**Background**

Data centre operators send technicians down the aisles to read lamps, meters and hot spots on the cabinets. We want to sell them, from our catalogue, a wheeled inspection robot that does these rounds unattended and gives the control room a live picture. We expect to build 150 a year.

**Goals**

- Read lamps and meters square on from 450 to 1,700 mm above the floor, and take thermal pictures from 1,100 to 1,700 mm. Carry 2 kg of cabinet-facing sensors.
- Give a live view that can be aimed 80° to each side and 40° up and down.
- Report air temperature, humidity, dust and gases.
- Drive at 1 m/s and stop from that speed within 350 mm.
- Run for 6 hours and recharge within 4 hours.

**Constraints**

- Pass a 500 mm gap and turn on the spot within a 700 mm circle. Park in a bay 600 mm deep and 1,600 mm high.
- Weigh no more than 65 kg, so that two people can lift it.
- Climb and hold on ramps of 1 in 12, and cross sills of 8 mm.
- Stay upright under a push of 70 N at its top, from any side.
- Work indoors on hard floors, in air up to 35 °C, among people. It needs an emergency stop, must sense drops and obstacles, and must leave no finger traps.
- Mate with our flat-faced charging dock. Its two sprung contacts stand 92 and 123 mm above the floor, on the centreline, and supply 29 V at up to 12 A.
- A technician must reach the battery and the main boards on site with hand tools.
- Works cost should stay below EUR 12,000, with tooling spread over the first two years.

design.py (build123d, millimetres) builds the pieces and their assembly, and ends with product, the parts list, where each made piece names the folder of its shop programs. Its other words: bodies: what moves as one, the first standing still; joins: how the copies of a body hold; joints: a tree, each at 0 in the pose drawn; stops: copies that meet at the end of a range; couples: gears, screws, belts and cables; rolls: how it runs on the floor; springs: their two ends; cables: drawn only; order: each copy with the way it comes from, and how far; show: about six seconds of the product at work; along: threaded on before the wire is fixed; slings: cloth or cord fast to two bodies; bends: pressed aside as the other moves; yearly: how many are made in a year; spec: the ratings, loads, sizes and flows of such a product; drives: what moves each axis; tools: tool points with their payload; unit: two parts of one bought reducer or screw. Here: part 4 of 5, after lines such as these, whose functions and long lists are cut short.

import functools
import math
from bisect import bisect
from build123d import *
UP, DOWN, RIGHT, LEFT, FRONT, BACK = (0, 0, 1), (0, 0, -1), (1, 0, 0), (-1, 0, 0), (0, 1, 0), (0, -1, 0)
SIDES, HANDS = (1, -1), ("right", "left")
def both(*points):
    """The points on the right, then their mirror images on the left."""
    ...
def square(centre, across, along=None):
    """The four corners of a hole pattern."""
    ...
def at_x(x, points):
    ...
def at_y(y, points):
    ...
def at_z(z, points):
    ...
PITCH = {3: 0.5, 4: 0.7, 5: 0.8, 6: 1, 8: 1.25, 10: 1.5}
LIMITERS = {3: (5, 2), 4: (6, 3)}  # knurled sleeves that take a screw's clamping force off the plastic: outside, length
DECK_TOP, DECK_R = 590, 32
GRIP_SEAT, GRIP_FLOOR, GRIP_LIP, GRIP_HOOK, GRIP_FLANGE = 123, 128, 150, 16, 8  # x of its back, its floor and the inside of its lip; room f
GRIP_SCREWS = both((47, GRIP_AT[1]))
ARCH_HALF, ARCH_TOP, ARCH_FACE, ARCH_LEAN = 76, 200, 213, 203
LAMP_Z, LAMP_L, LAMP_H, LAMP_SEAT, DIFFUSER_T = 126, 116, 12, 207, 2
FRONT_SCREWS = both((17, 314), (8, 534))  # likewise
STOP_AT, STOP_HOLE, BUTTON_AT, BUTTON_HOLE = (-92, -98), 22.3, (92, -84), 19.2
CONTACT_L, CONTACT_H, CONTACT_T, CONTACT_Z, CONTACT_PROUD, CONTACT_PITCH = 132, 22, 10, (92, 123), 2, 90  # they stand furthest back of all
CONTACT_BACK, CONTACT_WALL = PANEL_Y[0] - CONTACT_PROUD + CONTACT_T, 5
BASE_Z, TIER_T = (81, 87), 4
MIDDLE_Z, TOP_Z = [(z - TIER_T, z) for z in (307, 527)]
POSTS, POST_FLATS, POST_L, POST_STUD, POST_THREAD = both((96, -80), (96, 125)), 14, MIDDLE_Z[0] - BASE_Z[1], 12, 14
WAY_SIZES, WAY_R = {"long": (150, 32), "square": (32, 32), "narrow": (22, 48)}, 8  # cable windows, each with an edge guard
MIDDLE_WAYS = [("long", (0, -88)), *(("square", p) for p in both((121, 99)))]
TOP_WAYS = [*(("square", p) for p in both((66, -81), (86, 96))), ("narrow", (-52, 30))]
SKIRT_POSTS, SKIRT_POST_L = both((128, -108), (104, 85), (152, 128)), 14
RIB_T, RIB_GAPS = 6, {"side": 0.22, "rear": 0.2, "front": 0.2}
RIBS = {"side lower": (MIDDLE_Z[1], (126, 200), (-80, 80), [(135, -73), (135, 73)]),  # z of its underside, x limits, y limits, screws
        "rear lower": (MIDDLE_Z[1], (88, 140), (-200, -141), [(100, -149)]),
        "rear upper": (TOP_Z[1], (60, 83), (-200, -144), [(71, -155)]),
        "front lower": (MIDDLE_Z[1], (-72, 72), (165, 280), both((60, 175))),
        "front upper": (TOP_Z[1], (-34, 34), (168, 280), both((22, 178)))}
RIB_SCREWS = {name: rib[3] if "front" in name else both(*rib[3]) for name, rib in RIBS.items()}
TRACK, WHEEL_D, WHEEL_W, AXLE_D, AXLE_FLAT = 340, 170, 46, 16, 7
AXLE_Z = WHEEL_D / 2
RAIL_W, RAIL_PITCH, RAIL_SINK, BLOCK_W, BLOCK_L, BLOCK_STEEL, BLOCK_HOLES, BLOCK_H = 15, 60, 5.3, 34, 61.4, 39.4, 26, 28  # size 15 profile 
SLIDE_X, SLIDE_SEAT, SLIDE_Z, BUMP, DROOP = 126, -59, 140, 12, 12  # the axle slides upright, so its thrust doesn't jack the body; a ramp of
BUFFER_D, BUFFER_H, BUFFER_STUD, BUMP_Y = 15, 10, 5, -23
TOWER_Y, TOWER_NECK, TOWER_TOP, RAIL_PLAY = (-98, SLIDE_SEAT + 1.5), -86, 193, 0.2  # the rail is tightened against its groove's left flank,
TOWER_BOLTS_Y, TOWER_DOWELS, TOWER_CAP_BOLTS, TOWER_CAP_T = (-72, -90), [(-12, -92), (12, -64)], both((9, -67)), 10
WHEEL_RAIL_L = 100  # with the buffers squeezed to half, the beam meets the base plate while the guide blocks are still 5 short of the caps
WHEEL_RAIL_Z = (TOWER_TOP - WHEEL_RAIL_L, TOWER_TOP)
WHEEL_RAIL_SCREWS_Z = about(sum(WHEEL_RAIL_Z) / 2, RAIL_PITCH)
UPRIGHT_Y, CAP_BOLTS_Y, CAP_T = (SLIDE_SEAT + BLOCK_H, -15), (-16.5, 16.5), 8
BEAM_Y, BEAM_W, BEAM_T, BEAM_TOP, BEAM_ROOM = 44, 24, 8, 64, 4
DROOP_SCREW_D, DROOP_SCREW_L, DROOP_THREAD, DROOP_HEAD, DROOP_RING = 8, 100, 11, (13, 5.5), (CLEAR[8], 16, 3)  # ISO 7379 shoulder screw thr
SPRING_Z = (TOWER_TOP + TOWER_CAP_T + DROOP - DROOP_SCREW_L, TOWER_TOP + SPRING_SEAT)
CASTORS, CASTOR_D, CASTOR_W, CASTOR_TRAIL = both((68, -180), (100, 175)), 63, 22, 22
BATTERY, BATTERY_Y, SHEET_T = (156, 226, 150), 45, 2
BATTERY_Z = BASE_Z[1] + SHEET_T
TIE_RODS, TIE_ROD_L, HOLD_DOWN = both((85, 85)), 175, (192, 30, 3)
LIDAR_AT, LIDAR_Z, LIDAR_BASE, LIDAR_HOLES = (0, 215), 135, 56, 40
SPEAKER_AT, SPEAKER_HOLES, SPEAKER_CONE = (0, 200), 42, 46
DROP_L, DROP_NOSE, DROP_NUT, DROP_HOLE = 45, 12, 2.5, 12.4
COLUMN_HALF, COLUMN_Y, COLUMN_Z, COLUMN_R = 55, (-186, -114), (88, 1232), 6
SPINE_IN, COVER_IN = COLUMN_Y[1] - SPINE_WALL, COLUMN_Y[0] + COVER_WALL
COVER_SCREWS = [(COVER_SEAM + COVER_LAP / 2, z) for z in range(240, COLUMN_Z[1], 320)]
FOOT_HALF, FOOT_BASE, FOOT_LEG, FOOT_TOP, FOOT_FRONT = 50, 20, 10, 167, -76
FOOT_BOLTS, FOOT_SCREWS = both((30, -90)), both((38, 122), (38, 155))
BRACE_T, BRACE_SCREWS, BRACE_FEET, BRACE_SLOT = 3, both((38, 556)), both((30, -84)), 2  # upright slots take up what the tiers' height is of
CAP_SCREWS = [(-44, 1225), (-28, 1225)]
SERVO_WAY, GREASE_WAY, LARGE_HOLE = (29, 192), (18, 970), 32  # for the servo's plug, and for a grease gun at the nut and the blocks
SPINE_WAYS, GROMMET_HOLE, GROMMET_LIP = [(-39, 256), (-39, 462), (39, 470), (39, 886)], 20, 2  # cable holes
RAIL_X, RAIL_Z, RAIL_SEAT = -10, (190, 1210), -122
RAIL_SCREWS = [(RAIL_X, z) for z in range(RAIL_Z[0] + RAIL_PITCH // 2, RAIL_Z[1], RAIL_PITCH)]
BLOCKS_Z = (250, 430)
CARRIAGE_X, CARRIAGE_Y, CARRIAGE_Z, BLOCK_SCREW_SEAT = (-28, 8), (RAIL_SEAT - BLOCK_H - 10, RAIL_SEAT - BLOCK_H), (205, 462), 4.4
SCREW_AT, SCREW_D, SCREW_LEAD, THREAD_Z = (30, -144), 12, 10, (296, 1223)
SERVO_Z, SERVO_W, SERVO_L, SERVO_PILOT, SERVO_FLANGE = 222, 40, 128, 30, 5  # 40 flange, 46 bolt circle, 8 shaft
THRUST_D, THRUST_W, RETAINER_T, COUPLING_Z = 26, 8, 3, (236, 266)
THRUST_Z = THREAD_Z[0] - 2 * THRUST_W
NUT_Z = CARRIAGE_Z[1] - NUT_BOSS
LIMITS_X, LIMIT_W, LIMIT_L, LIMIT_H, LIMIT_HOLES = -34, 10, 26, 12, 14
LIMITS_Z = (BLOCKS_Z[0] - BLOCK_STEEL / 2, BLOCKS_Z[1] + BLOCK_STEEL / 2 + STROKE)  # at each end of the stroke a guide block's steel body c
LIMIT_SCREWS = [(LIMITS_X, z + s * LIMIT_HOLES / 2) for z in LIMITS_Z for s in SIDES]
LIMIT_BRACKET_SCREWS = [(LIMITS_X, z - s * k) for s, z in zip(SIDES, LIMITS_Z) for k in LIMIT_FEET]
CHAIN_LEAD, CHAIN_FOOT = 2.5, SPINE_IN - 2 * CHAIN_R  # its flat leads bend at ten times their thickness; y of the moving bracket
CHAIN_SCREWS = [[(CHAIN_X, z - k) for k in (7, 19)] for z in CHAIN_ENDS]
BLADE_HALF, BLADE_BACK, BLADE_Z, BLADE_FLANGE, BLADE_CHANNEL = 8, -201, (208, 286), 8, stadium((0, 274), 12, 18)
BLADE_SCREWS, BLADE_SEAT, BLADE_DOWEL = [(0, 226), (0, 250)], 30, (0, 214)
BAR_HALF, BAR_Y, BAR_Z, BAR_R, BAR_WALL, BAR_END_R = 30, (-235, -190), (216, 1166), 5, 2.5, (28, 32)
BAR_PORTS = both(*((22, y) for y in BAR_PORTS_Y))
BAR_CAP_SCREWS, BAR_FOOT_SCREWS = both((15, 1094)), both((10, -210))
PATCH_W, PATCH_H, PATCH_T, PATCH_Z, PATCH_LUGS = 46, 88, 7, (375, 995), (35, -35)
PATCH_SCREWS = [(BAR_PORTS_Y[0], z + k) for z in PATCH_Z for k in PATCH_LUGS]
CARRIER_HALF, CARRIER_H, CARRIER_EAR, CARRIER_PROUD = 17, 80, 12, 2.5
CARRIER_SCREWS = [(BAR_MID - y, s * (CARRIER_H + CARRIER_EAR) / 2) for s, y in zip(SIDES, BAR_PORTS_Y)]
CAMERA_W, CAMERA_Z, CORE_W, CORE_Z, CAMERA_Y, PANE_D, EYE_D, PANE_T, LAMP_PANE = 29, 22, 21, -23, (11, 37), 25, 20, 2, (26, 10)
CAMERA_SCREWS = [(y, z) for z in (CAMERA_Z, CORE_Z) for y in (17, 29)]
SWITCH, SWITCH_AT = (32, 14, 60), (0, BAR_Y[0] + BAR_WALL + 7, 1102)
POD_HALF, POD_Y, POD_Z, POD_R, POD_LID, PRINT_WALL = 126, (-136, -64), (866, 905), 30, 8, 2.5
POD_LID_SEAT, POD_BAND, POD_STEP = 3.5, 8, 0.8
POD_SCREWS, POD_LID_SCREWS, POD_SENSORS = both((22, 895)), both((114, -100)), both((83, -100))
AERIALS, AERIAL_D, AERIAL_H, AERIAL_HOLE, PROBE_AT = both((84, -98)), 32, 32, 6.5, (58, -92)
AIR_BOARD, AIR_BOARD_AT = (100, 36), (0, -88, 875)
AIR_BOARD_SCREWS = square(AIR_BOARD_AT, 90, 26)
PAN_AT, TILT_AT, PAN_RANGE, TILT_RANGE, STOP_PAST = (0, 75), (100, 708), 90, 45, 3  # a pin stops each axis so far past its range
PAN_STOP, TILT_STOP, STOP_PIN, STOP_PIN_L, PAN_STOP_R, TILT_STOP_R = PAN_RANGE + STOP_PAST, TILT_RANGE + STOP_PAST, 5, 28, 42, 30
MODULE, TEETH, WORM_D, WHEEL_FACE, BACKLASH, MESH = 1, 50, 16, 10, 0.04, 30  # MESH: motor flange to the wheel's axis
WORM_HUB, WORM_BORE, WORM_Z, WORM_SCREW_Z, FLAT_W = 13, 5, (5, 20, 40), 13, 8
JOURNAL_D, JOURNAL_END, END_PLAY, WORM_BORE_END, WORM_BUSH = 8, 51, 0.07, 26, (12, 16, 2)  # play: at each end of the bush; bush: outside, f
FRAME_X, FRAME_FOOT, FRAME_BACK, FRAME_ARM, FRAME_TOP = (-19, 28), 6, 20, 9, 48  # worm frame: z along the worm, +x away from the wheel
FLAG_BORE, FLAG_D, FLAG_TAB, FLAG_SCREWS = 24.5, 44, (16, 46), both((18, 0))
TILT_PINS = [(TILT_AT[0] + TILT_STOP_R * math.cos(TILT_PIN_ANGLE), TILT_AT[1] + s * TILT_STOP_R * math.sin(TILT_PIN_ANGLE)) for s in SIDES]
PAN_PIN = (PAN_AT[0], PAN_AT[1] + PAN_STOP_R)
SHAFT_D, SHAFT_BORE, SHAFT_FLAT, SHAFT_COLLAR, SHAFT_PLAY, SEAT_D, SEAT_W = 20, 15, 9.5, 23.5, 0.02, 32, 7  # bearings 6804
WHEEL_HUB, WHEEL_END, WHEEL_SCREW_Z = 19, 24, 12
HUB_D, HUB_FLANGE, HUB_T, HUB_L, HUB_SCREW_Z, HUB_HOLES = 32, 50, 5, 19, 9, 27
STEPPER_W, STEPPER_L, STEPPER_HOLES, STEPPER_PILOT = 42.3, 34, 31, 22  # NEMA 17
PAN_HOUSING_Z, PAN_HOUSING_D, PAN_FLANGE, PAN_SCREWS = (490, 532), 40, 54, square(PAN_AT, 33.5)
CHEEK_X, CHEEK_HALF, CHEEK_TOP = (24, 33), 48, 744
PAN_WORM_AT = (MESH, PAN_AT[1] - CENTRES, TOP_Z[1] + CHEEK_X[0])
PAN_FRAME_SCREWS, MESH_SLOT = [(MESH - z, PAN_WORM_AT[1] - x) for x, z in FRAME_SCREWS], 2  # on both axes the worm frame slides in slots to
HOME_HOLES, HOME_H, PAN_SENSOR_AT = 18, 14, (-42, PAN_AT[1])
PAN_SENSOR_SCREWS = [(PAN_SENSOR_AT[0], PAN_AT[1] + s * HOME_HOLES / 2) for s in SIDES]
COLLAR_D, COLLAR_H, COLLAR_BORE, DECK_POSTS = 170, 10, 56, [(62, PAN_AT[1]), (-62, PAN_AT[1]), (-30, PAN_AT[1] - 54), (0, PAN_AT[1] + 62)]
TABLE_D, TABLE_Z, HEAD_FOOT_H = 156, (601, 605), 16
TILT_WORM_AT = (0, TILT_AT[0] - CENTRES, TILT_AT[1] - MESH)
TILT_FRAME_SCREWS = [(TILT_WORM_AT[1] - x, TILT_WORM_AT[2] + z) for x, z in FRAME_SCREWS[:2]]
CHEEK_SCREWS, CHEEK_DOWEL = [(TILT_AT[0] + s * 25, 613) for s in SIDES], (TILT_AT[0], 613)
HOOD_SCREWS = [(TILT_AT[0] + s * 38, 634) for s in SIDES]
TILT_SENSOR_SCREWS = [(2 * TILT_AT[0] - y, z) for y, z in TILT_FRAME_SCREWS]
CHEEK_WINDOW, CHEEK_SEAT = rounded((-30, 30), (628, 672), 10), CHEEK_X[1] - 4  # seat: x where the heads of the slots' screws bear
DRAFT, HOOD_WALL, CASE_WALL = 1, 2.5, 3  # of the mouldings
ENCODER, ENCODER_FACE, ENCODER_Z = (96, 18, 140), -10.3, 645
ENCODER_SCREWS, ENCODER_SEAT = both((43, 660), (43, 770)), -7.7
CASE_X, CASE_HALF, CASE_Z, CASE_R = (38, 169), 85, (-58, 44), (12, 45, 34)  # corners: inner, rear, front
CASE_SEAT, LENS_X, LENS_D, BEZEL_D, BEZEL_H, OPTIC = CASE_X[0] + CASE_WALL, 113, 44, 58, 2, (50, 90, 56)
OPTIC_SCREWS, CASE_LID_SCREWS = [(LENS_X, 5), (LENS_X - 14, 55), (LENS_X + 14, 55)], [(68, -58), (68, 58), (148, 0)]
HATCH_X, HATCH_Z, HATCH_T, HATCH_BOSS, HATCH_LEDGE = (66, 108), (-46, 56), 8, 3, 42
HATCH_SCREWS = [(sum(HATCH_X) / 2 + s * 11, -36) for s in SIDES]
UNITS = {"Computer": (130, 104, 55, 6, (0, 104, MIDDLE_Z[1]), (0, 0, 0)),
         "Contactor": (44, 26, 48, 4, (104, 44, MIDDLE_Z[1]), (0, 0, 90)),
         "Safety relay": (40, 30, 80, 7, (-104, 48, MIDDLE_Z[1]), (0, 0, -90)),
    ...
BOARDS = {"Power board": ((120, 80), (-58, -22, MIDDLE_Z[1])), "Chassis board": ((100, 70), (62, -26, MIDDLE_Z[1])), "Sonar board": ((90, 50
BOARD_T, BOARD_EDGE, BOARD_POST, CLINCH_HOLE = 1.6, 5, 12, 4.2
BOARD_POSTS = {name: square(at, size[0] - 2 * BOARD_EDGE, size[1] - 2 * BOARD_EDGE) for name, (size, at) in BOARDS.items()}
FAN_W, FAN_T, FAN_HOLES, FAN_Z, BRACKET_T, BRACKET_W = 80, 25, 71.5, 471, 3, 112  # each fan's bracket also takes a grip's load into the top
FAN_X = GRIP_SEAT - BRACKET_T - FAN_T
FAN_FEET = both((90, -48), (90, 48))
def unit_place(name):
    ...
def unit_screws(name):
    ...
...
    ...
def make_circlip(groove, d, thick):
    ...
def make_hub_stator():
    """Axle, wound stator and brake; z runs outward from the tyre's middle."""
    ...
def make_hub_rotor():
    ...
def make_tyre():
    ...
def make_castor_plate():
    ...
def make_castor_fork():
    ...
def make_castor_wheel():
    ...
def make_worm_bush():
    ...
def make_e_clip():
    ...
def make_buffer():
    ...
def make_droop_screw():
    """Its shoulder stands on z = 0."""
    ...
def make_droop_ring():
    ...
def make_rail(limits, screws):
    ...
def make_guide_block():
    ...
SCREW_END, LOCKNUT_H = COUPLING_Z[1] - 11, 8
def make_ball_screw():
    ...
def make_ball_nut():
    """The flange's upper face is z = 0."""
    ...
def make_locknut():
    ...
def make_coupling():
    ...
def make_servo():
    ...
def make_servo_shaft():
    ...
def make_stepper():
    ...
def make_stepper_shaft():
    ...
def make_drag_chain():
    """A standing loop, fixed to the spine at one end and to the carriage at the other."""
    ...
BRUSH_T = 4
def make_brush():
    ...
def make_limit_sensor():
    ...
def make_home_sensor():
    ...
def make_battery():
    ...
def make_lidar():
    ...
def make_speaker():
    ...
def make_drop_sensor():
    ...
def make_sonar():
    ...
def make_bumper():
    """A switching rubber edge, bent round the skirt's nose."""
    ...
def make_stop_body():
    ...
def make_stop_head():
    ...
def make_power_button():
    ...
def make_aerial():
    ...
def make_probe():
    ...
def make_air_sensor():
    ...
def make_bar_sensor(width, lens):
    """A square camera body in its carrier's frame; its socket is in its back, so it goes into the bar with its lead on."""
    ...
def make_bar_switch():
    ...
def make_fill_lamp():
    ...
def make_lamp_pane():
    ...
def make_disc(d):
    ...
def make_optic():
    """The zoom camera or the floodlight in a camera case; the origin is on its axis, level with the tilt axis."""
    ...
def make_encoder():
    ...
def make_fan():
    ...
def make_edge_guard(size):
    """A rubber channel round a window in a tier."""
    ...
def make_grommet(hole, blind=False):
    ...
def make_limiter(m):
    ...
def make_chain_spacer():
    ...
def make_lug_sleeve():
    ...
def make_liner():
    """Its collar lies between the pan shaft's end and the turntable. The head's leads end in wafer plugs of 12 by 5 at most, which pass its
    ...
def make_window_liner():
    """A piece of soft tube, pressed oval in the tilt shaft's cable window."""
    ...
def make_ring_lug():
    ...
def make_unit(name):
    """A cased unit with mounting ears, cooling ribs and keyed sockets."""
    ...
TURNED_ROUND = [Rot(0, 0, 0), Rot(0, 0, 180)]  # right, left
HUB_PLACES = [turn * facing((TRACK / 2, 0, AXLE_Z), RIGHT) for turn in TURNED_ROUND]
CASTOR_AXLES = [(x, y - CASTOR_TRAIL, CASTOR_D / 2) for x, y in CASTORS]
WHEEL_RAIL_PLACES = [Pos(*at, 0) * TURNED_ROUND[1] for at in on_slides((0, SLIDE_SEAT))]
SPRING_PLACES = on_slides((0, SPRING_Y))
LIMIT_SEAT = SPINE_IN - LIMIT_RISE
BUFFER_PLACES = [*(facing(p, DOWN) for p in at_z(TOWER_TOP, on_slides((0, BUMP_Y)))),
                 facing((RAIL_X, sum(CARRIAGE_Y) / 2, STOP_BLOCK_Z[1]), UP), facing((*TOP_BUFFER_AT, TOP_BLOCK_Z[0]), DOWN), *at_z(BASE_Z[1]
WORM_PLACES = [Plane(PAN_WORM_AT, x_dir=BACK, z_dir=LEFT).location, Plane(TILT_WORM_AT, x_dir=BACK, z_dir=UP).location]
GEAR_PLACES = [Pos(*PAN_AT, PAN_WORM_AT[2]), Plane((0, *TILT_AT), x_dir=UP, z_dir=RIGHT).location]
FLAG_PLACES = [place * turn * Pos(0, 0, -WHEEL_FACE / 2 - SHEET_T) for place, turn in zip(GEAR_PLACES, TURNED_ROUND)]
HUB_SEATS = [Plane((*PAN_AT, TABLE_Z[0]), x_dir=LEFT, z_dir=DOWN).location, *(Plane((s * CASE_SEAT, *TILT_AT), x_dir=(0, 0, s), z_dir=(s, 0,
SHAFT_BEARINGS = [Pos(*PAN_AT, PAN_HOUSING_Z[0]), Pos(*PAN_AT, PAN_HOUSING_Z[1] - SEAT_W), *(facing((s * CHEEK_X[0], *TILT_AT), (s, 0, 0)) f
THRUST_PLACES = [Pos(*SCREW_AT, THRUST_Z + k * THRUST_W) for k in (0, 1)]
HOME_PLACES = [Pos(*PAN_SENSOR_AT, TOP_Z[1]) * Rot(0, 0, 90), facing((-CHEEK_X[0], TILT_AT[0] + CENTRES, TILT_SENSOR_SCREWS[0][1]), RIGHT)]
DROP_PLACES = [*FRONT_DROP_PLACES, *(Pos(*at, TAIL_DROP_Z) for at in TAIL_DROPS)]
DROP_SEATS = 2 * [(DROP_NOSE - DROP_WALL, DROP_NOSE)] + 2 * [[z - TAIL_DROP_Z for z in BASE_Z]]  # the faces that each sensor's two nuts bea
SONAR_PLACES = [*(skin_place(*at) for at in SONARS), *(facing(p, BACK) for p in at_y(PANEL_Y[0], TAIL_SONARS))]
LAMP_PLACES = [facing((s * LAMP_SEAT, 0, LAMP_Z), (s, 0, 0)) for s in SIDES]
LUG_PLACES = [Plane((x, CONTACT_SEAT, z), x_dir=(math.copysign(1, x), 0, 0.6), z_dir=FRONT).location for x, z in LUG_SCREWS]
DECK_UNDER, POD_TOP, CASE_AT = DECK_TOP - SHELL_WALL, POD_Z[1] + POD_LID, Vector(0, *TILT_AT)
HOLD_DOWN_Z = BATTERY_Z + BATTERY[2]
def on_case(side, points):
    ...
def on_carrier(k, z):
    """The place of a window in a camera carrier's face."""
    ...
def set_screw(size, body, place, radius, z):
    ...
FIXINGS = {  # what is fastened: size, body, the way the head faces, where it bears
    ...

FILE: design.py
    "limit sensors": ("ISO4762 M3x16", "frame", BACK, at_y(LIMIT_SEAT - LIMIT_H, LIMIT_SCREWS)),
    "limit brackets": ("ISO4762 M3x10", "frame", BACK, at_y(LIMIT_SEAT, LIMIT_BRACKET_SCREWS)),
    "chain's fixed end": ("ISO7380 M3x6", "frame", BACK, at_y(SPINE_IN - 2, CHAIN_SCREWS[0])),
    "chain's moving end": ("ISO7380 M3x20", "carriage", BACK, at_y(CHAIN_FOOT - 2, CHAIN_SCREWS[1])),
    "column cap inserts": ("INSERT M3x4", "frame", FRONT, at_y(SPINE_IN, CAP_SCREWS)),
    "column cap": ("ISO7380 M3x10", "frame", FRONT, at_y(COLUMN_Y[1], CAP_SCREWS)),
    "foot to spine": ("ISO4762 M5x16", "frame", FRONT, at_y(COLUMN_Y[1] + FOOT_LEG, FOOT_SCREWS)),
    "foot to base": ("ISO4762 M8x20", "frame", DOWN, at_z(BASE_Z[0], FOOT_BOLTS)),
    "brace to spine": ("ISO4762 M5x8", "frame", FRONT, at_y(COLUMN_Y[1] + BRACE_T, BRACE_SCREWS)),
    "brace to plate": ("ISO4762 M4x8", "frame", UP, at_z(TOP_Z[1] + BRACE_T, BRACE_FEET)),
    "top plate": ("ISO4762 M6x12", "frame", UP, at_z(TOP_Z[1], POSTS)),
    "blade dowel": ("ISO2338 4x16", "carriage", BACK, at_y(CARRIAGE_Y[0] + 8, [BLADE_DOWEL])),
    "blade": ("ISO4762 M6x20", "carriage", BACK, at_y(BLADE_BACK + BLADE_SEAT, BLADE_SCREWS)),
    "bar tube": ("ISO4762 M5x20", "carriage", DOWN, at_z(BLADE_Z[0], BAR_PORTS)),
    "bar bottom cap": ("ISO4762 M3x10", "carriage", DOWN, at_z(BLADE_Z[0] - 4, BAR_FOOT_SCREWS)),
    "bar top inserts": ("INSERT M3x4", "carriage", BACK, at_y(BAR_Y[0] + BAR_WALL, BAR_CAP_SCREWS)),
    "bar top cap": ("ISO10642 M3x8", "carriage", BACK, at_y(BAR_Y[0], BAR_CAP_SCREWS)),
    "pod": ("ISO4762 M5x10", "frame", FRONT, at_y(COLUMN_Y[1] + 4, POD_SCREWS)),
    "pod lid": ("TAPPING 2.9x9.5", "frame", DOWN, at_z(POD_Z[1] - POD_LID_SEAT, POD_LID_SCREWS)),
    "air board": ("TAPPING 2.9x9.5", "frame", UP, at_z(AIR_BOARD_AT[2] + BOARD_T, AIR_BOARD_SCREWS)),
    "fan brackets": ("ISO4762 M4x8", "frame", DOWN, at_z(TOP_Z[0] - BRACKET_T, FAN_FEET)),
    "pan housing": ("ISO4762 M3x8", "frame", UP, at_z(PAN_HOUSING_Z[1], PAN_SCREWS)),
    "pan frame": ("ISO4762 M3x8", "frame", DOWN, at_z(TOP_Z[0], PAN_FRAME_SCREWS)),
    "pan motor": ("ISO7380 M3x10", "frame", LEFT, at_x(MESH - FRAME_FOOT, square(PAN_WORM_AT[1:], STEPPER_HOLES))),
    "pan flag": ("ISO7380 M3x6", "head", DOWN, on_place(FLAG_PLACES[0], at_z(0, FLAG_SCREWS))),
    "tilt flag": ("ISO7380 M3x6", "cameras", LEFT, on_place(FLAG_PLACES[1], at_z(0, FLAG_SCREWS))),
    "pan sensor": ("ISO4762 M3x8", "frame", DOWN, at_z(TOP_Z[0], PAN_SENSOR_SCREWS)),
    "pan worm": set_screw("ISO4026 M3x4", "pan worm", WORM_PLACES[0], 6, WORM_SCREW_Z),
    "tilt worm": set_screw("ISO4026 M3x4", "tilt worm", WORM_PLACES[1], 6, WORM_SCREW_Z),
    "pan wheel": set_screw("ISO4026 M4x6", "head", GEAR_PLACES[0], SHAFT_FLAT + 6, WHEEL_SCREW_Z),
    "tilt wheel": set_screw("ISO4026 M4x6", "cameras", GEAR_PLACES[1], SHAFT_FLAT + 6, WHEEL_SCREW_Z),
    "pan hub": set_screw("ISO4026 M4x6", "head", HUB_SEATS[0], SHAFT_FLAT + 6, HUB_SCREW_Z),
    "collar": ("ISO4762 M4x16", "frame", UP, at_z(DECK_TOP + COLLAR_H - 5, DECK_POSTS)),
    "head foot": ("ISO4762 M4x20", "head", UP, at_z(TABLE_Z[1] + HEAD_FOOT_H - 5, square(PAN_AT, HUB_HOLES))),
    "pan stop": (f"ISO2338 {STOP_PIN}x{STOP_PIN_L}", "head", UP, [(*PAN_PIN, TABLE_Z[1] + HEAD_FOOT_H - STOP_PIN_L)]),
    "tilt stops": (f"ISO2338 {STOP_PIN}x{STOP_PIN_L}", "head", RIGHT, at_x(-CHEEK_X[1], TILT_PINS)),
    "tilt motor": ("ISO7380 M3x10", "head", UP, at_z(TILT_WORM_AT[2] + FRAME_FOOT, square(TILT_WORM_AT, STEPPER_HOLES))),
    "tilt sensor": ("ISO4762 M3x10", "head", LEFT, at_x(-CHEEK_SEAT, TILT_SENSOR_SCREWS)),
    "encoder": ("ISO4762 M3x8", "head", FRONT, at_y(ENCODER_SEAT, ENCODER_SCREWS))}

for k, (s, side) in enumerate(zip(SIDES, HANDS)):
    out, inward = (s, 0, 0), (-s, 0, 0)
    FIXINGS |= {
        **{f"{side} rail {end}": ("ISO4762 M4x16", "frame", FRONT, [(s * SLIDE_X, SLIDE_SEAT + RAIL_W - RAIL_SINK, z)]) for end, z in zip(("foot", "head"), WHEEL_RAIL_SCREWS_Z)},
        f"{side} carrier": ("ISO4762 M4x20", "axle", FRONT, at_y(UPRIGHT_Y[1], square((s * SLIDE_X, SLIDE_Z), BLOCK_HOLES))),
        f"{side} axle cap": ("ISO4762 M6x20", "axle", DOWN, [(s * SLIDE_X, y, AXLE_Z - AXLE_FLAT - CAP_T) for y in CAP_BOLTS_Y]),
        f"{side} spring cap": ("ISO4762 M6x20", "frame", UP, [(s * SLIDE_X + x, y, TOWER_TOP + TOWER_CAP_T) for x, y in TOWER_CAP_BOLTS]),
        f"{side} column cover": ("ISO10642 M3x8", "frame", out, at_x(s * COLUMN_HALF, COVER_SCREWS)),
        f"{side} fan": ("ISO4762 M4x30", "frame", inward, at_x(s * FAN_X, square((0, FAN_Z), FAN_HOLES))),
        f"{side} grip": ("ISO7380 M5x8", "frame", out, at_x(s * GRIP_FLOOR, GRIP_SCREWS)),
        f"{side} cheek dowel": ("ISO2338 4x16", "head", out, at_x(s * (CHEEK_X[0] - 8), [CHEEK_DOWEL])),
        f"{side} cheek": ("ISO10642 M4x16", "head", out, at_x(s * CHEEK_X[1], CHEEK_SCREWS)),
        f"{side} tilt frame": ("ISO4762 M3x10", "head", out, at_x(s * CHEEK_SEAT, TILT_FRAME_SCREWS)),
        f"{side} hood": ("ISO7380 M3x8", "head", out, at_x(s * (CHEEK_X[1] + LIMITERS[3][1]), HOOD_SCREWS)),
        f"{side} case": ("ISO7380 M4x8", "cameras", inward, on_case(s, at_x(CASE_X[0], square((0, 0), HUB_HOLES)))),
        f"{side} hub": set_screw("ISO4026 M4x6", "cameras", HUB_SEATS[k + 1], SHAFT_FLAT + 6, HUB_SCREW_Z),
        f"{side} optic": ("ISO4762 M3x8", "cameras", DOWN, on_case(s, at_z(-OPTIC[2] / 2 - CASE_WALL, OPTIC_SCREWS))),
        f"{side} case lid": ("TAPPING 2.9x13", "cameras", DOWN, on_case(s, at_z(CASE_Z[1] - CASE_WALL, CASE_LID_SCREWS))),
        f"{side} hatch": ("TAPPING 2.9x9.5", "cameras", BACK, on_case(s, at_y(2.5 - CASE_HALF - HATCH_T, HATCH_SCREWS))),
        f"bar cover inserts {k}": ("INSERT M3x4", "carriage", RIGHT, at_x(CARRIER_HALF, PATCH_SCREWS[2 * k:2 * k + 2])),
        f"bar cover {k}": ("ISO10642 M3x20", "carriage", RIGHT, at_x(BAR_HALF, PATCH_SCREWS[2 * k:2 * k + 2])),
        f"camera carrier {k}": ("ISO7380 M3x8", "carriage", LEFT, on_place(CARRIER_PLACES[k], at_y(-CARRIER_PROUD, CARRIER_SCREWS))),
        f"bar camera {k}": ("ISO10642 M3x6", "carriage", BACK, on_place(CARRIER_PLACES[k], at_x(CARRIER_HALF, CAMERA_SCREWS[:2]))),
        f"bar sensor {k}": ("ISO10642 M3x10", "carriage", BACK, on_place(CARRIER_PLACES[k], at_x(CARRIER_HALF, CAMERA_SCREWS[2:])))}
for name in UNITS:
    FIXINGS[name] = ("ISO4762 M4x6", "frame", DOWN if UNITS[name][5][1] else UP, unit_screws(name))
for name, (_, at) in BOARDS.items():
    FIXINGS[f"{name} posts"] = (f"STANDOFF M3x{BOARD_POST}", "frame", UP, at_z(at[2] - TIER_T, BOARD_POSTS[name]))
    FIXINGS[name] = ("ISO4762 M3x6", "frame", UP, at_z(at[2] - TIER_T + BOARD_POST + BOARD_T, BOARD_POSTS[name]))
for name in RIBS:
    FIXINGS[f"{name} ribs"] = ("ISO4762 M4x10", "frame", UP, at_z(RIBS[name][0] + RIB_T, RIB_SCREWS[name]))
for k, at in enumerate(FRONT_SCREWS):
    FIXINGS[f"front insert {k}"] = ("INSERT M3x4", "frame", skin_normal(*at), on_place(skin_place(*at), [(0, 0, -INSERT_SEAT)]))
    FIXINGS[f"front shell {k}"] = ("ISO7380 M3x8", "frame", skin_normal(*at), [skin_point(*at)])

FASTENER_KINDS = {"ISO4762": "Cap screw", "ISO7380": "Button screw", "ISO10642": "Countersunk screw", "ISO4026": "Set screw", "TAPPING": "Tapping screw",
                  "INSERT": "Insert", "ISO2338": "Dowel", "ROD": "Tie rod", "STANDOFF": "Clinch standoff"}


def fastener_name(size):
    return f"{FASTENER_KINDS[size.split()[0]]} {size.split()[1]}"


def fasteners(size):
    return [facing(p, way) * make_fastener(size) for kind, _, way, points in FIXINGS.values() if kind == size for p in points]


def fixing(key):
    """The names of the copies that make one fixing."""
    size, before = FIXINGS[key][0], list(FIXINGS)[:list(FIXINGS).index(key)]
    first = sum(len(FIXINGS[k][3]) for k in before if FIXINGS[k][0] == size)
    return [f"{fastener_name(size)}-{first + n + 1}" for n in range(len(FIXINGS[key][3]))]


def under_heads(*keys):
    """The places of the sleeves that the screws of these fixings pass through."""
    return [facing(p, tuple(-v for v in FIXINGS[key][2])) for key in keys for p in FIXINGS[key][3]]


def placed(piece, places):
    return [(p if isinstance(p, Location) else Pos(*p)) * piece for p in places]


def way_places(size):
    return [(*at, z[0]) for ways, z in ((MIDDLE_WAYS, MIDDLE_Z), (TOP_WAYS, TOP_Z)) for kind, at in ways if kind == size]


def board_place(name):
    x, y, z = BOARDS[name][1]
    return Pos(x, y, z - TIER_T + BOARD_POST)


if __name__ == "__main__":
    assembly = Compound(children=[
        Pos(0, 0, BASE_Z[0]) * make_base_plate(),  # Base plate-1
        Pos(0, 0, MIDDLE_Z[0]) * make_middle_plate(),  # Middle plate-1
        Pos(0, 0, TOP_Z[0]) * make_top_plate(),  # Top plate-1
        *placed(make_edge_guard("long"), way_places("long")),  # Long edge guard
        *placed(make_edge_guard("square"), way_places("square")),  # Square edge guard
        *placed(make_edge_guard("narrow"), way_places("narrow")),  # Narrow edge guard
        *placed(make_post(), [*at_z(BASE_Z[1], POSTS), *at_z(MIDDLE_Z[1], POSTS)]),  # Post
        *placed(make_nut(6, 10, 5.2), [facing(p, DOWN) for p in at_z(BASE_Z[0], POSTS)]),  # Post nut
        Pos() * make_side_shell_right(),  # Side shell right-1
        Pos() * make_side_shell_left(),  # Side shell left-1
        Pos() * make_rear_shell_right(),  # Rear shell right-1
        Pos() * make_rear_shell_left(),  # Rear shell left-1
        Pos() * make_front_shell(),  # Front shell-1
        Pos() * make_deck(),  # Deck-1
        Pos() * make_skirt(),  # Skirt-1
        Pos() * make_side_rib_lower_right(),  # Side rib lower right-1
        Pos() * make_side_rib_lower_left(),  # Side rib lower left-1
        Pos() * make_rear_rib_lower_right(),  # Rear rib lower right-1
        Pos() * make_rear_rib_lower_left(),  # Rear rib lower left-1
        Pos() * make_rear_rib_upper_right(),  # Rear rib upper right-1
        Pos() * make_rear_rib_upper_left(),  # Rear rib upper left-1
        Pos() * make_front_rib_lower(),  # Front rib lower-1
        Pos() * make_front_rib_upper(),  # Front rib upper-1
        Pos() * make_grip_right(),  # Grip right-1
        Pos() * make_grip_left(),  # Grip left-1
        Pos() * make_wheel_cover_right(),  # Wheel cover right-1
        Pos() * make_wheel_cover_left(),  # Wheel cover left-1
        *placed(make_lamp_board(), LAMP_PLACES),  # Lamp board
        *placed(make_diffuser(), [p * Pos(0, 0, ARCH_FACE - LAMP_SEAT - 1.5) for p in LAMP_PLACES]),  # Diffuser
        Pos() * make_tail_panel(),  # Tail panel-1
        *placed(make_charging_bar(), [facing((0, CONTACT_BACK, z), FRONT) for z in CONTACT_Z]),  # Charging bar
        *placed(make_ring_lug(), LUG_PLACES),  # Ring lug
        *placed(make_lug_sleeve(), LUG_PLACES),  # Lug sleeve
        Pos() * make_bumper(),  # Bumper-1
        *placed(make_sonar(), SONAR_PLACES),  # Sonar
        *placed(make_hexagon_post(SKIRT_POST_L), [facing(p, DOWN) for p in at_z(BASE_Z[0], SKIRT_POSTS)]),  # Skirt post
        *placed(make_hexagon_post(DECK_UNDER - TOP_Z[1]), at_z(TOP_Z[1], DECK_POSTS)),  # Deck post
        Pos(*STOP_AT, DECK_TOP) * make_stop_body(),  # Stop button body-1
        Pos(*STOP_AT, DECK_TOP) * make_stop_head(),  # Stop button head-1
        Pos(*STOP_AT, DECK_UNDER - 4) * make_nut(22, 26, 4),  # Stop button nut-1
        Pos(*BUTTON_AT, DECK_TOP) * make_power_button(),  # Power button-1
        Pos(*BUTTON_AT, DECK_UNDER - 2.5) * make_nut(19, 22, 2.5),  # Power button nut-1
        *placed(make_hub_stator(), HUB_PLACES),  # Hub stator
        *placed(make_hub_rotor(), HUB_PLACES),  # Hub rotor
        *placed(make_tyre(), HUB_PLACES),  # Tyre
        *placed(make_wheel_carrier(), both((SLIDE_X, 0, 0))),  # Wheel carrier
        *placed(make_axle_cap(), both((SLIDE_X, 0, AXLE_Z - AXLE_FLAT - CAP_T))),  # Axle cap
        Pos(0, 0, BEAM_TOP - BEAM_T) * make_axle_beam(),  # Axle beam-1
        *placed(make_rail(WHEEL_RAIL_Z, WHEEL_RAIL_SCREWS_Z), WHEEL_RAIL_PLACES),  # Wheel rail
        *placed(make_guide_block(), [p * Pos(0, 0, SLIDE_Z) * Rot(0, 180, 0) for p in WHEEL_RAIL_PLACES]),  # Wheel block
        *placed(make_spring_tower(), both((SLIDE_X, 0, 0))),  # Spring tower
        *placed(make_spring_cap(), both((SLIDE_X, 0, TOWER_TOP))),  # Spring cap
        *placed(make_spring(), at_z(SPRING_Z[0], SPRING_PLACES)),  # Spring
        *placed(make_droop_screw(), at_z(SPRING_Z[0], SPRING_PLACES)),  # Droop screw
        *placed(make_droop_ring(), at_z(TOWER_TOP + TOWER_CAP_T, SPRING_PLACES)),  # Droop ring
        *placed(make_buffer(), BUFFER_PLACES),  # Buffer
        *placed(make_castor_plate(), at_z(BASE_Z[0], CASTORS)),  # Castor plate
        *placed(make_castor_fork(), at_z(BASE_Z[0], CASTORS)),  # Castor fork
        *placed(make_castor_wheel(), [facing(p, RIGHT) for p in CASTOR_AXLES]),  # Castor wheel
        Pos(0, BATTERY_Y, BASE_Z[1]) * make_battery_tray(),  # Battery tray-1
        Pos(0, BATTERY_Y, BATTERY_Z) * make_battery(),  # Battery-1
        Pos(0, TIE_RODS[0][1], HOLD_DOWN_Z) * make_hold_down(),  # Hold-down bar-1
        *placed(make_nut(6, 10, 5.2), at_z(BATTERY_Z, TIE_RODS)),  # Tray nut
        *placed(make_nut(6, 10, 7), at_z(HOLD_DOWN_Z + HOLD_DOWN[2], TIE_RODS)),  # Hold-down nut
        Pos(0, 0, BASE_Z[1]) * make_lidar_bracket(),  # Lidar bracket-1
        Pos(*LIDAR_AT, LIDAR_Z) * make_lidar(),  # Lidar-1
        Pos(*SPEAKER_AT, BASE_Z[1]) * make_speaker(),  # Speaker-1
        *placed(make_drop_holder(), [drop_holder_place(s) for s in SIDES]),  # Drop sensor holder
        *placed(make_drop_sensor(), DROP_PLACES),  # Drop sensor
        *placed(make_nut(12, 15, DROP_NUT), [p * Pos(0, 0, z) for p, (low, high) in zip(DROP_PLACES, DROP_SEATS) for z in (low - DROP_NUT, high)]),  # Drop sensor nut
        unit_place("Computer") * make_unit("Computer"),  # Computer-1
        unit_place("Contactor") * make_unit("Contactor"),  # Contactor-1
        unit_place("Safety relay") * make_unit("Safety relay"),  # Safety relay-1
        unit_place("RFID reader") * make_unit("RFID reader"),  # RFID reader-1
        unit_place("Wheel driver") * make_unit("Wheel driver"),  # Wheel driver-1
        unit_place("Lift driver") * make_unit("Lift driver"),  # Lift driver-1
        unit_place("Router") * make_unit("Router"),  # Router-1
        unit_place("Stepper driver") * make_unit("Stepper driver"),  # Stepper driver-1
        board_place("Power board") * make_power_board(),  # Power board-1
        board_place("Chassis board") * make_chassis_board(),  # Chassis board-1
        board_place("Sonar board") * make_sonar_board(),  # Sonar board-1
        *placed(make_fan_bracket(), TURNED_ROUND),  # Fan bracket
        *placed(make_fan(), [facing((s * FAN_X, 0, FAN_Z), (s, 0, 0)) for s in SIDES]),  # Fan
        Pos() * make_spine(),  # Spine-1
        *placed(make_grommet(GROMMET_HOLE), [facing(p, FRONT) for p in at_y(COLUMN_Y[1], SPINE_WAYS)]),  # Grommet
        facing(*at_y(COLUMN_Y[1], [SERVO_WAY]), FRONT) * make_grommet(LARGE_HOLE),  # Large grommet-1
        facing(*at_y(COLUMN_Y[1], [GREASE_WAY]), FRONT) * make_grommet(LARGE_HOLE, blind=True),  # Blind grommet-1
        Pos() * make_column_cover(),  # Column cover-1
        Pos() * make_column_cap(),  # Column cap-1
        Pos() * make_column_foot(),  # Column foot-1
        Pos() * make_column_brace(),  # Column brace-1
        *placed(make_brush(), [Pos(0, COVER_IN + BRUSH_T / 2, 0) * turn for turn in TURNED_ROUND]),  # Brush
        Pos(RAIL_X, RAIL_SEAT, 0) * make_rail(RAIL_Z, [z for _, z in RAIL_SCREWS]),  # Rail-1
        *placed(make_guide_block(), [(RAIL_X, RAIL_SEAT, z) for z in BLOCKS_Z]),  # Guide block
        Pos() * make_motor_mount(),  # Motor mount-1
        Pos(*SCREW_AT, THREAD_Z[0]) * make_bearing_retainer(),  # Bearing retainer-1
        Pos() * make_top_block(),  # Top block-1
        Pos() * make_stop_block(),  # Stop block-1
        Pos(*SCREW_AT, SERVO_Z) * make_servo(),  # Lift servo-1
        Pos(*SCREW_AT, SERVO_Z) * make_servo_shaft(),  # Lift servo shaft-1
        Pos(*SCREW_AT, COUPLING_Z[0]) * make_coupling(),  # Coupling-1
        Pos(*SCREW_AT, 0) * make_ball_screw(),  # Ball screw-1
        Pos(*SCREW_AT, NUT_Z) * make_ball_nut(),  # Ball nut-1
        Pos(*SCREW_AT, THRUST_Z) * make_locknut(),  # Locknut-1
        *placed(make_inner_ring("7000"), THRUST_PLACES),  # Thrust inner ring
        *placed(make_outer_ring("7000"), THRUST_PLACES),  # Thrust outer ring
        Pos(*SCREW_AT, THREAD_Z[1]) * make_inner_ring("608"),  # Top inner ring-1
        Pos(*SCREW_AT, THREAD_Z[1]) * make_outer_ring("608"),  # Top outer ring-1
        Pos(*SCREW_AT, THREAD_Z[1] + BEARINGS["608"][3]) * make_circlip(7.6, 11.5, 0.8),  # Screw circlip-1
        *placed(make_limit_bracket(), [Pos(LIMITS_X, SPINE_IN, z) * Rot(0, turn, 0) for z, turn in zip(LIMITS_Z, (180, 0))]),  # Limit bracket
        *placed(make_limit_sensor(), [(LIMITS_X, LIMIT_SEAT, z) for z in LIMITS_Z]),  # Limit sensor
        Pos() * make_drag_chain(),  # Drag chain-1
        *placed(make_chain_spacer(), [facing(p, FRONT) for p in at_y(CHAIN_FOOT, CHAIN_SCREWS[1])]),  # Chain spacer
        Pos() * make_carriage(),  # Carriage-1
        Pos() * make_nut_holder(),  # Nut holder-1
        Pos() * make_blade(),  # Blade-1
        Pos() * make_bar_tube(),  # Bar tube-1
        Pos() * make_bar_top_cap(),  # Bar top cap-1
        Pos() * make_bar_bottom_cap(),  # Bar bottom cap-1
        *placed(make_bar_cover(), [(0, 0, z) for z in PATCH_Z]),  # Bar cover
        Pos(*SWITCH_AT) * make_bar_switch(),  # Ethernet switch-1
        *placed(make_camera_carrier(), CARRIER_PLACES),  # Camera carrier
        *placed(make_bar_sensor(CAMERA_W, 20), [p * Pos(0, 0, CAMERA_Z) for p in CARRIER_PLACES]),  # Bar camera
        CARRIER_PLACES[0] * Pos(0, 0, CORE_Z) * make_bar_sensor(CORE_W, 14),  # Code scanner-1
        CARRIER_PLACES[1] * Pos(0, 0, CORE_Z) * make_bar_sensor(CORE_W, 14),  # Thermal camera-1
        *placed(make_fill_lamp(), [p * Pos(0, BAR_WALL, 0) for p in CARRIER_PLACES]),  # Fill lamp
        *placed(make_lamp_pane(), [p * Pos(0, -CARRIER_PROUD, 0) for p in CARRIER_PLACES]),  # Lamp pane
        *placed(make_disc(PANE_D), [on_carrier(k, CAMERA_Z) for k in (0, 1)]),  # Pane
        on_carrier(0, CORE_Z) * make_disc(EYE_D),  # Scanner window-1
        on_carrier(1, CORE_Z) * make_disc(EYE_D),  # Germanium window-1
        Pos() * make_pod(),  # Pod-1
        Pos() * make_pod_lid(),  # Pod lid-1
        Pos(*AIR_BOARD_AT) * make_air_board(),  # Air board-1
        Pos(*POD_SENSORS[0], POD_Z[0] + PRINT_WALL) * make_air_sensor(),  # Gas sensor-1
        Pos(*POD_SENSORS[1], POD_Z[0] + PRINT_WALL) * make_air_sensor(),  # Dust sensor-1
        *placed(make_aerial(), at_z(POD_TOP, AERIALS)),  # Aerial
        Pos(*PROBE_AT, POD_TOP) * make_probe(),  # Climate probe-1
        *placed(make_nut(6.35, 8, 2), at_z(POD_TOP - 5, [*AERIALS, PROBE_AT])),  # Bulkhead nut
        Pos(*PAN_AT, 0) * make_pan_housing(),  # Pan housing-1
        Pos(*PAN_AT, 0) * make_pan_shaft(),  # Pan shaft-1
        Pos(*PAN_AT, 0) * make_liner(),  # Cable liner-1
        Pos(*PAN_AT, PAN_HOUSING_Z[0] - 1.2) * make_circlip(19, 23.6, 1.2),  # Pan circlip-1
        *placed(make_inner_ring("6804"), SHAFT_BEARINGS),  # Shaft inner ring
        *placed(make_outer_ring("6804"), SHAFT_BEARINGS),  # Shaft outer ring
        *placed(make_worm_wheel(), GEAR_PLACES),  # Worm wheel
        *placed(make_worm(), WORM_PLACES),  # Worm
        *placed(make_worm_frame(), WORM_PLACES),  # Worm frame

        *placed(make_worm_bush(), [p * facing((0, 0, WORM_Z[2] + WORM_BUSH[2]), DOWN) for p in WORM_PLACES]),  # Worm bush
        *placed(make_e_clip(), [p * Pos(0, 0, FRAME_TOP + END_PLAY) for p in WORM_PLACES]),  # Worm clip
        *placed(make_home_flag(), FLAG_PLACES),  # Home flag
        *placed(make_stepper(), WORM_PLACES),  # Stepper
        *placed(make_stepper_shaft(), WORM_PLACES),  # Stepper shaft
        *placed(make_home_sensor(), HOME_PLACES),  # Home sensor
        *placed(make_hub(), HUB_SEATS),  # Hub
        Pos(*PAN_AT, DECK_TOP) * make_pan_collar(),  # Pan collar-1
        Pos(*PAN_AT, TABLE_Z[0]) * make_turntable(),  # Turntable-1
        Pos() * make_head_foot(),  # Head foot-1
        *placed(make_tilt_cheek(), [Pos(0, TILT_AT[0], 0) * turn for turn in TURNED_ROUND]),  # Tilt cheek
        GEAR_PLACES[1] * make_tilt_shaft(),  # Tilt shaft-1
        GEAR_PLACES[1] * make_window_liner(),  # Window liner-1
        Pos() * make_head_hood_right(),  # Head hood right-1
        Pos() * make_head_hood_left(),  # Head hood left-1
        Pos(0, ENCODER_FACE, 0) * make_encoder(),  # Video encoder-1
        Pos(CASE_AT) * make_camera_case_right(),  # Camera case right-1
        Pos(CASE_AT) * make_camera_case_left(),  # Camera case left-1
        Pos(CASE_AT) * make_case_lid_right(),  # Case lid right-1
        Pos(CASE_AT) * make_case_lid_left(),  # Case lid left-1
        *placed(make_hatch(), both((sum(HATCH_X) / 2, TILT_AT[0] - CASE_HALF, TILT_AT[1]))),  # Hatch
        Pos(LENS_X, *TILT_AT) * make_optic(),  # Floodlight-1
        Pos(-LENS_X, *TILT_AT) * make_optic(),  # Zoom camera-1
        *placed(make_disc(LENS_D + 7), [facing(p, BACK) for p in both((LENS_X, TILT_AT[0] + CASE_HALF + 1, TILT_AT[1]))]),  # Head window
        *placed(make_limiter(3), under_heads("right hood", "left hood")),  # Hood sleeve
        *placed(make_limiter(4), under_heads("right case", "left case")),  # Case sleeve
        *fasteners("INSERT M3x4"),  # Insert M3x4
        *fasteners("ISO10642 M3x6"),  # Countersunk screw M3x6
        *fasteners("ISO10642 M3x8"),  # Countersunk screw M3x8
        *fasteners("ISO10642 M3x10"),  # Countersunk screw M3x10
        *fasteners("ISO10642 M3x20"),  # Countersunk screw M3x20
        *fasteners("ISO10642 M4x16"),  # Countersunk screw M4x16
        *fasteners("ISO2338 4x12"),  # Dowel 4x12
        *fasteners("ISO2338 4x16"),  # Dowel 4x16
        *fasteners("ISO2338 5x28"),  # Dowel 5x28
        *fasteners("ISO4026 M3x4"),  # Set screw M3x4
        *fasteners("ISO4026 M4x6"),  # Set screw M4x6
        *fasteners("ISO4762 M3x6"),  # Cap screw M3x6
        *fasteners("ISO4762 M3x8"),  # Cap screw M3x8
        *fasteners("ISO4762 M3x10"),  # Cap screw M3x10
        *fasteners("ISO4762 M3x16"),  # Cap screw M3x16
        *fasteners("ISO4762 M4x6"),  # Cap screw M4x6
        *fasteners("ISO4762 M4x8"),  # Cap screw M4x8
        *fasteners("ISO4762 M4x10"),  # Cap screw M4x10
        *fasteners("ISO4762 M4x12"),  # Cap screw M4x12
        *fasteners("ISO4762 M4x16"),  # Cap screw M4x16
        *fasteners("ISO4762 M4x20"),  # Cap screw M4x20
        *fasteners("ISO4762 M4x30"),  # Cap screw M4x30
        *fasteners("ISO4762 M5x8"),  # Cap screw M5x8
        *fasteners("ISO4762 M5x10"),  # Cap screw M5x10
        *fasteners("ISO4762 M5x16"),  # Cap screw M5x16
        *fasteners("ISO4762 M5x20"),  # Cap screw M5x20
        *fasteners("ISO4762 M6x8"),  # Cap screw M6x8
        *fasteners("ISO4762 M6x12"),  # Cap screw M6x12
        *fasteners("ISO4762 M6x16"),  # Cap screw M6x16
        *fasteners("ISO4762 M6x20"),  # Cap screw M6x20
        *fasteners("ISO4762 M8x20"),  # Cap screw M8x20
        *fasteners("ISO7380 M3x6"),  # Button screw M3x6
        *fasteners("ISO7380 M3x8"),  # Button screw M3x8
        *fasteners("ISO7380 M3x10"),  # Button screw M3x10
        *fasteners("ISO7380 M3x20"),  # Button screw M3x20
        *fasteners("ISO7380 M4x8"),  # Button screw M4x8
        *fasteners("ISO7380 M4x10"),  # Button screw M4x10
        *fasteners("ISO7380 M4x12"),  # Button screw M4x12
        *fasteners("ISO7380 M4x16"),  # Button screw M4x16
        *fasteners("ISO7380 M5x8"),  # Button screw M5x8
        *fasteners("ROD M6x175"),  # Tie rod M6x175
        *fasteners("STANDOFF M3x12"),  # Clinch standoff M3x12
        *fasteners("TAPPING 2.9x9.5"),  # Tapping screw 2.9x9.5
        *fasteners("TAPPING 2.9x13"),  # Tapping screw 2.9x13
    ])


# ---------------------------------------------------------------- the product


def made(material, finish, **more):
    return {"material": material, "finish": finish, **more}


def bought(name, material, finish, grams, *threads, **more):
    return {"bought": name, "material": material, "finish": finish, "grams": grams, **({"threads": list(threads)} if threads else {}), **more}


def thread(male, d, start, way, length, pitch=None):
    return {"male": male, "d": d, "pitch": pitch or PITCH[d], "from": list(start), "to": [v + w * length for v, w in zip(start, way)]}


def tappings(d, points, way, depth):
    return [thread(False, d, p, way, depth) for p in points]


def nut_thread(d, pitch, high):
    return thread(False, d, (0, 0, 0), UP, high, pitch)


def bar_sensor_threads(width):
    return tappings(3, [(width / 2, y, 0) for y, _ in CAMERA_SCREWS[:2]], LEFT, 5)


def post_threads(length):
    return thread(True, 4, (0, 0, 0), DOWN, 8), thread(False, 4, (0, 0, length), DOWN, 10)


# The grey is a mica paint, which the RFID reader's waves pass.
GREY, SILVER, DARK, WHITE, LIGHT = "#858783 metallic paint", "#bdbcb4 paint", "#26292b paint", "#f1efec paint", "#a9aba6 paint"
ALU, PROFILE, STEEL, CUTTING = "aluminium 6061-T6", "aluminium 6063-T6", "mild steel S235", "free-cutting steel 11SMnPb30"
MADE = {
    **{f"{n} {h}": made("ABS", GREY) for n in ("Side shell", "Rear shell") for h in HANDS},
    "Front shell": made("ABS", GREY), "Deck": made("ABS", GREY), "Skirt": made("ABS", "#3a3d3d paint"),
    **{f"{n} {h}": made("PA12", "light grey plastic") for n in ("Side rib lower", "Rear rib lower", "Rear rib upper") for h in HANDS},
    "Front rib lower": made("PA12", "light grey plastic"), "Front rib upper": made("PA12", "light grey plastic"), "Drop sensor holder": made("PA12", "light grey plastic"),
    **{f"Grip {h}": made("PA12", SILVER, inside="black paint") for h in HANDS},
    **{f"Wheel cover {h}": made("PA12", GREY) for h in HANDS},
    **{f"Camera case {h}": made("ABS", DARK) for h in HANDS},
    **{f"Head hood {h}": made("ABS", "#646564 paint") for h in HANDS},
    **{f"Case lid {h}": made("PA12", WHITE) for h in HANDS},
    "Tail panel": made("PA12", DARK), "Column cap": made("PA12", SILVER), "Bar top cap": made("PA12", SILVER), "Bar bottom cap": made("PA12", SILVER),
    "Bar cover": made("PA12", SILVER), "Camera carrier": made(ALU, "black anodised aluminium"), "Pod": made("PA12", GREY), "Pod lid": made("PA12", WHITE), "Pan collar": made("PA12", LIGHT), "Hatch": made("PA12", LIGHT),
    "Diffuser": made("acrylic", "#58f08c plastic"), "Charging bar": made("copper", "nickel"), "Spring": made("spring steel", "blackened steel"),
    "Base plate": made(STEEL, "zinc steel", threads=tappings(6, at_z(BASE_Z[1] - BASE_Z[0], TIE_RODS), DOWN, BASE_Z[1] - BASE_Z[0])),
    **{n: made(STEEL, "zinc steel") for n in ("Middle plate", "Top plate", "Battery tray", "Hold-down bar", "Lidar bracket", "Fan bracket", "Axle cap", "Column brace",
                                               "Bearing retainer", "Home flag")},
    "Turntable": made("aluminium 5052-H32", "black anodised aluminium"),
    "Post": made(ALU, "aluminium", threads=[thread(True, 6, (0, 0, -2), DOWN, POST_STUD - 2), thread(False, 6, (0, 0, POST_L), DOWN, POST_THREAD)]),
    **{n: made(ALU, "aluminium") for n in ("Wheel carrier", "Spring cap", "Spring tower", "Column foot", "Motor mount", "Top block", "Stop block", "Carriage", "Nut holder", "Blade",
                                           "Pan housing", "Hub", "Head foot", "Tilt cheek", "Worm frame")},
    **{n: made(PROFILE, SILVER) for n in ("Spine", "Column cover", "Bar tube")},
    "Pan shaft": made(CUTTING, "bright steel"), "Tilt shaft": made(CUTTING, "bright steel"), "Worm": made("steel C45", "bright steel"), "Worm wheel": made("phosphor bronze", "bronze"),
    **{n: made("FR4", "green plastic") for n in (*BOARDS, "Air board", "Lamp board")},
    "Axle beam": made(STEEL, "zinc steel"), "Limit bracket": made(ALU, "aluminium")}

HUB_MOTOR = "brushless hub motor 170 mm, 24 V 150 W, 5 N m, with Hall sensors, 4096-count encoder and a spring-applied brake of 4 N m with hand release"
CASTOR = "swivel castor, top plate 60 x 60, 63 x 22 rubber, 50 kg"
RAIL = "profile rail and carriage 15, standard, 1020 long, two carriages"
WHEEL_RAIL = f"profile rail and carriage 15, standard, {WHEEL_RAIL_L} long, one carriage"
BLOCK_THREADS = tappings(4, at_y(-BLOCK_H, square((0, 0), BLOCK_HOLES)), FRONT, 5)
BALL_SCREW = "ball screw and nut 12 x 10, thread 927 long, ends machined 10 and 8"
SERVO = "brushless servo motor 40 mm, 24 V 100 W, 0.32 N m, with encoder and spring-applied brake"
STEPPER = "hybrid stepper with NEMA 17 flange, 34 long, side socket, 1.8 degrees, 1.3 A, 0.26 N m"
STOP_BUTTON = "emergency stop button 22 mm, 34 mm head, twist release, 2 NC"
THRUST = "angular contact ball bearing 7000, 10 x 26 x 8"
BOUGHT = {
    "Hub stator": bought(HUB_MOTOR, "steel", "copper", 1700), "Hub rotor": bought(HUB_MOTOR, "aluminium", "black paint", 1000), "Tyre": bought(HUB_MOTOR, "rubber", "black rubber", 380),
    "Castor plate": bought(CASTOR, "zinc steel", "zinc steel", 110), "Castor fork": bought(CASTOR, "zinc steel", "zinc steel", 100), "Castor wheel": bought(CASTOR, "rubber", "grey", 55),
    "Worm bush": bought("flanged sintered bush 8 x 12 x 8, flange 16 x 2", "sintered bronze SINT-A50, oil-soaked", "bronze", 4.5), "Worm clip": {"bought": "DIN6799 6"},
    "Buffer": bought("urethane buffer 15 x 10 with M4 stud", "rubber", "black rubber", 4, thread(True, 4, (0, 0, 0), DOWN, BUFFER_STUD)),
    "Droop screw": bought("shoulder screw ISO 7379 8 x 100, M6, 12.9", "steel", "blackened steel", 47, thread(True, 6, (0, 0, -2.6), DOWN, DROOP_THREAD - 2.6)),
    "Droop ring": bought("urethane washer 9 x 16 x 3, 90 Shore A", "rubber", "black rubber", 0.5),
    "Rail": bought(RAIL, "bearing steel", "ground steel", 1480), "Guide block": bought(RAIL, "bearing steel", "ground steel", 180, *BLOCK_THREADS),
    "Wheel rail": bought(WHEEL_RAIL, "bearing steel", "ground steel", 145), "Wheel block": bought(WHEEL_RAIL, "bearing steel", "ground steel", 180, *BLOCK_THREADS),
    "Ball screw": bought(BALL_SCREW, "bearing steel", "bright steel", 765, thread(True, 10, (0, 0, THRUST_Z), DOWN, 10, 1)),
    "Ball nut": bought(BALL_SCREW, "bearing steel", "grey steel", 130),
    "Locknut": bought("bearing lock nut M10x1, square, 14 across flats", "steel", "blackened steel", 7, thread(False, 10, (0, 0, 0), DOWN, LOCKNUT_H, 1)),
    "Coupling": bought("clamp-hub disc coupling 20 x 30, bores 8 and 8, 1 N m", "aluminium", "aluminium", 20),
    "Lift servo": bought(SERVO, "aluminium", "black paint", 680), "Lift servo shaft": bought(SERVO, "steel", "ground steel", 20),
    "Thrust inner ring": bought(THRUST, "bearing steel", "ground steel", 6), "Thrust outer ring": bought(THRUST, "bearing steel", "ground steel", 13),
    "Top inner ring": {"bought": "BEARING 608"}, "Top outer ring": {"bought": "BEARING 608"},
    "Shaft inner ring": {"bought": "BEARING 6804"}, "Shaft outer ring": {"bought": "BEARING 6804"},
    "Screw circlip": bought("shaft circlip DIN 471 8 x 0.8", "spring steel", "blackened steel", 0.2),
    "Pan circlip": bought("shaft circlip DIN 471 20 x 1.2", "spring steel", "blackened steel", 1.3),
    "Drag chain": bought("drag chain 7 x 12 inside, radius 25, 35 links, with end brackets", "PA6", "black plastic", 65, flexible=True),
    "Chain spacer": bought("round spacer M3 x 10, bore 3.2, outside 6, brass", "brass", "nickel", 1.7),
    "Hood sleeve": bought("knurled compression limiter for M3, 5 outside, 2 long", "brass", "brass", 0.2),
    "Case sleeve": bought("knurled compression limiter for M4, 6 outside, 3 long", "brass", "brass", 0.35),
    "Brush": bought("strip brush 4 x 15, nylon bristles, self-adhesive", "PA6", "black plastic", 21, flexible=True),
    "Limit sensor": bought("inductive proximity sensor 10 x 12 x 26, side face, 12 V, 4 mm, normally closed", "PBT", "yellow plastic", 12),
    "Home sensor": bought("reflective optical home sensor, 5 V", "PBT", "black plastic", 5, *tappings(3, both((HOME_HOLES / 2, 0, 0)), UP, 6)),
    "Stepper": bought(STEPPER, "laminated steel", "black paint", 216, *tappings(3, at_z(0, square((0, 0), STEPPER_HOLES)), DOWN, 4.5)),
    "Stepper shaft": bought(STEPPER, "stainless steel 303", "ground steel", 6),
    "Battery": bought("LiFePO4 battery pack 25.6 V 30 Ah with protection board, thermistor, charge gauge on RS-485, isolator and 40 A fuse", "steel", "blue paint", 8000),
    "Post nut": {"bought": "ISO4032 M6"}, "Tray nut": {"bought": "ISO4032 M6"}, "Hold-down nut": {"bought": "ISO7040 M6"},
    "Lidar": bought("2D lidar, 270 degrees, 15 Hz, 12 V 4 W, Ethernet", "PC", "black plastic", 190, *tappings(3, at_z(0, square((0, 0), LIDAR_HOLES)), UP, 6)),
    "Speaker": bought("full-range loudspeaker 52 x 52 x 28, 8 ohm, 5 W", "steel", "black paint", 90),
    "Drop sensor": bought("time-of-flight drop sensor M12x1, range 600, switching window, 12 V", "brass", "nickel", 25, thread(True, 12, (0, 0, 0), UP, DROP_L, 1)),
    "Drop sensor nut": bought("hex lock nut M12x1, 15 across flats, 2.5 high", "brass", "nickel", 2, nut_thread(12, 1, DROP_NUT)),
    "Sonar": bought("ultrasonic parking sensor with built-in driver and amplifier, three wires, 12 V, 0.2 to 2.5 m, in a rubber sleeve for a 20 hole", "rubber", "black rubber", 9),
    "Bumper": bought("safety switching edge 22 x 12 with 8k2 end resistor, self-adhesive, cut to length", "rubber EPDM", "black rubber", 90),
    **{f"{size.title()} edge guard": bought(f"edge guard channel for {TIER_T} mm sheet, cut to {2 * sum(wide) - 14} long", "rubber EPDM", "black rubber", sum(wide) / 25) for size, wide in WAY_SIZES.items()},
    "Grommet": bought("rubber grommet for a 20 mm hole, 20 x 15, 6 mm panel", "rubber EPDM", "black rubber", 2),
    "Large grommet": bought("rubber grommet for a 32 mm hole, 32 x 27, 6 mm panel", "rubber EPDM", "black rubber", 4),
    "Blind grommet": bought("blind rubber grommet for a 32 mm hole, 6 mm panel", "rubber EPDM", "black rubber", 5),
    "Cable liner": bought("PTFE cable sleeve 14 x 15 with a 19 collar, cut to 130 long", "PTFE", "white plastic", 5),
    "Window liner": bought("silicone rubber tube 11 x 13, cut to 7 long", "silicone rubber", "black rubber", 0.3),
    "Ring lug": bought("ring terminal M4 for 2.5 mm2", "copper", "tin", 1.5), "Lug sleeve": bought("round spacer M4 x 5, bore 4.3, outside 6, brass", "brass", "nickel", 0.6),
    "Skirt post": bought("brass hexagon spacer 14 long with M4 stud and thread", "brass", "brass", 5, *post_threads(SKIRT_POST_L)),
    "Deck post": bought("brass hexagon spacer 60 long with M4 stud and thread", "brass", "brass", 21, *post_threads(DECK_UNDER - TOP_Z[1])),
    "Stop button body": bought(STOP_BUTTON, "PA6", "black plastic", 25, thread(True, 22, (0, 0, 0), DOWN, 38, 1.5)), "Stop button head": bought(STOP_BUTTON, "PA6", "red plastic", 9),
    "Stop button nut": bought("panel nut M22x1.5, 26 across flats", "PA6", "grey plastic", 2, nut_thread(22, 1.5, 4)),
    "Power button": bought("latching push switch 19 mm, stainless, 36 V 10 A", "stainless steel 304", "stainless steel", 22, thread(True, 19, (0, 0, 0), DOWN, 30, 1)),
    "Power button nut": bought("hex lock nut M19x1, 22 across flats, 2.5 high", "brass", "nickel", 3, nut_thread(19, 1, 2.5)),
    "Computer": bought("fanless computer with GPU module and built-in 8 ohm audio amplifier, 12 V 40 W", "aluminium", "dark grey paint", 1200),
    "Contactor": bought("DC contactor 40 A, 24 V coil", "PA6", "black plastic", 130),
    "Safety relay": bought("two-channel safety relay 24 V 6 A for a stop button, with instant and 1 s delayed contacts", "PA6", "yellow plastic", 120),
    "RFID reader": bought("UHF RFID reader with built-in aerial, 860 to 960 MHz, 12 V 6 W", "ABS", "white plastic", 160),
    "Wheel driver": bought("two-axis hub motor servo driver 20 to 36 V, 2 x 15 A, 30 A peak, quick-stop and forward-limit inputs, two brake outputs, CAN", "aluminium", "black paint", 430),
    "Lift driver": bought("servo driver 20 to 36 V, 7 A, 20 A peak, with safe torque off and brake output, CAN", "aluminium", "black paint", 280),
    "Router": bought("5G router with Ethernet switch, 12 V 8 W", "steel", "dark grey paint", 280),
    "Stepper driver": bought("two-axis stepper driver 24 V 1.5 A with home inputs, RS-485", "aluminium", "black paint", 90),
    "Fan": bought("axial fan 80 x 80 x 25, 12 V 2 W, 64 m3/h", "PBT", "black plastic", 80),
    "Bar camera": bought("industrial camera 29 x 29, 12 megapixels, Ethernet, 12 V 3 W, with M12 lens and lamp output", "aluminium", "black paint", 70, *bar_sensor_threads(CAMERA_W)),
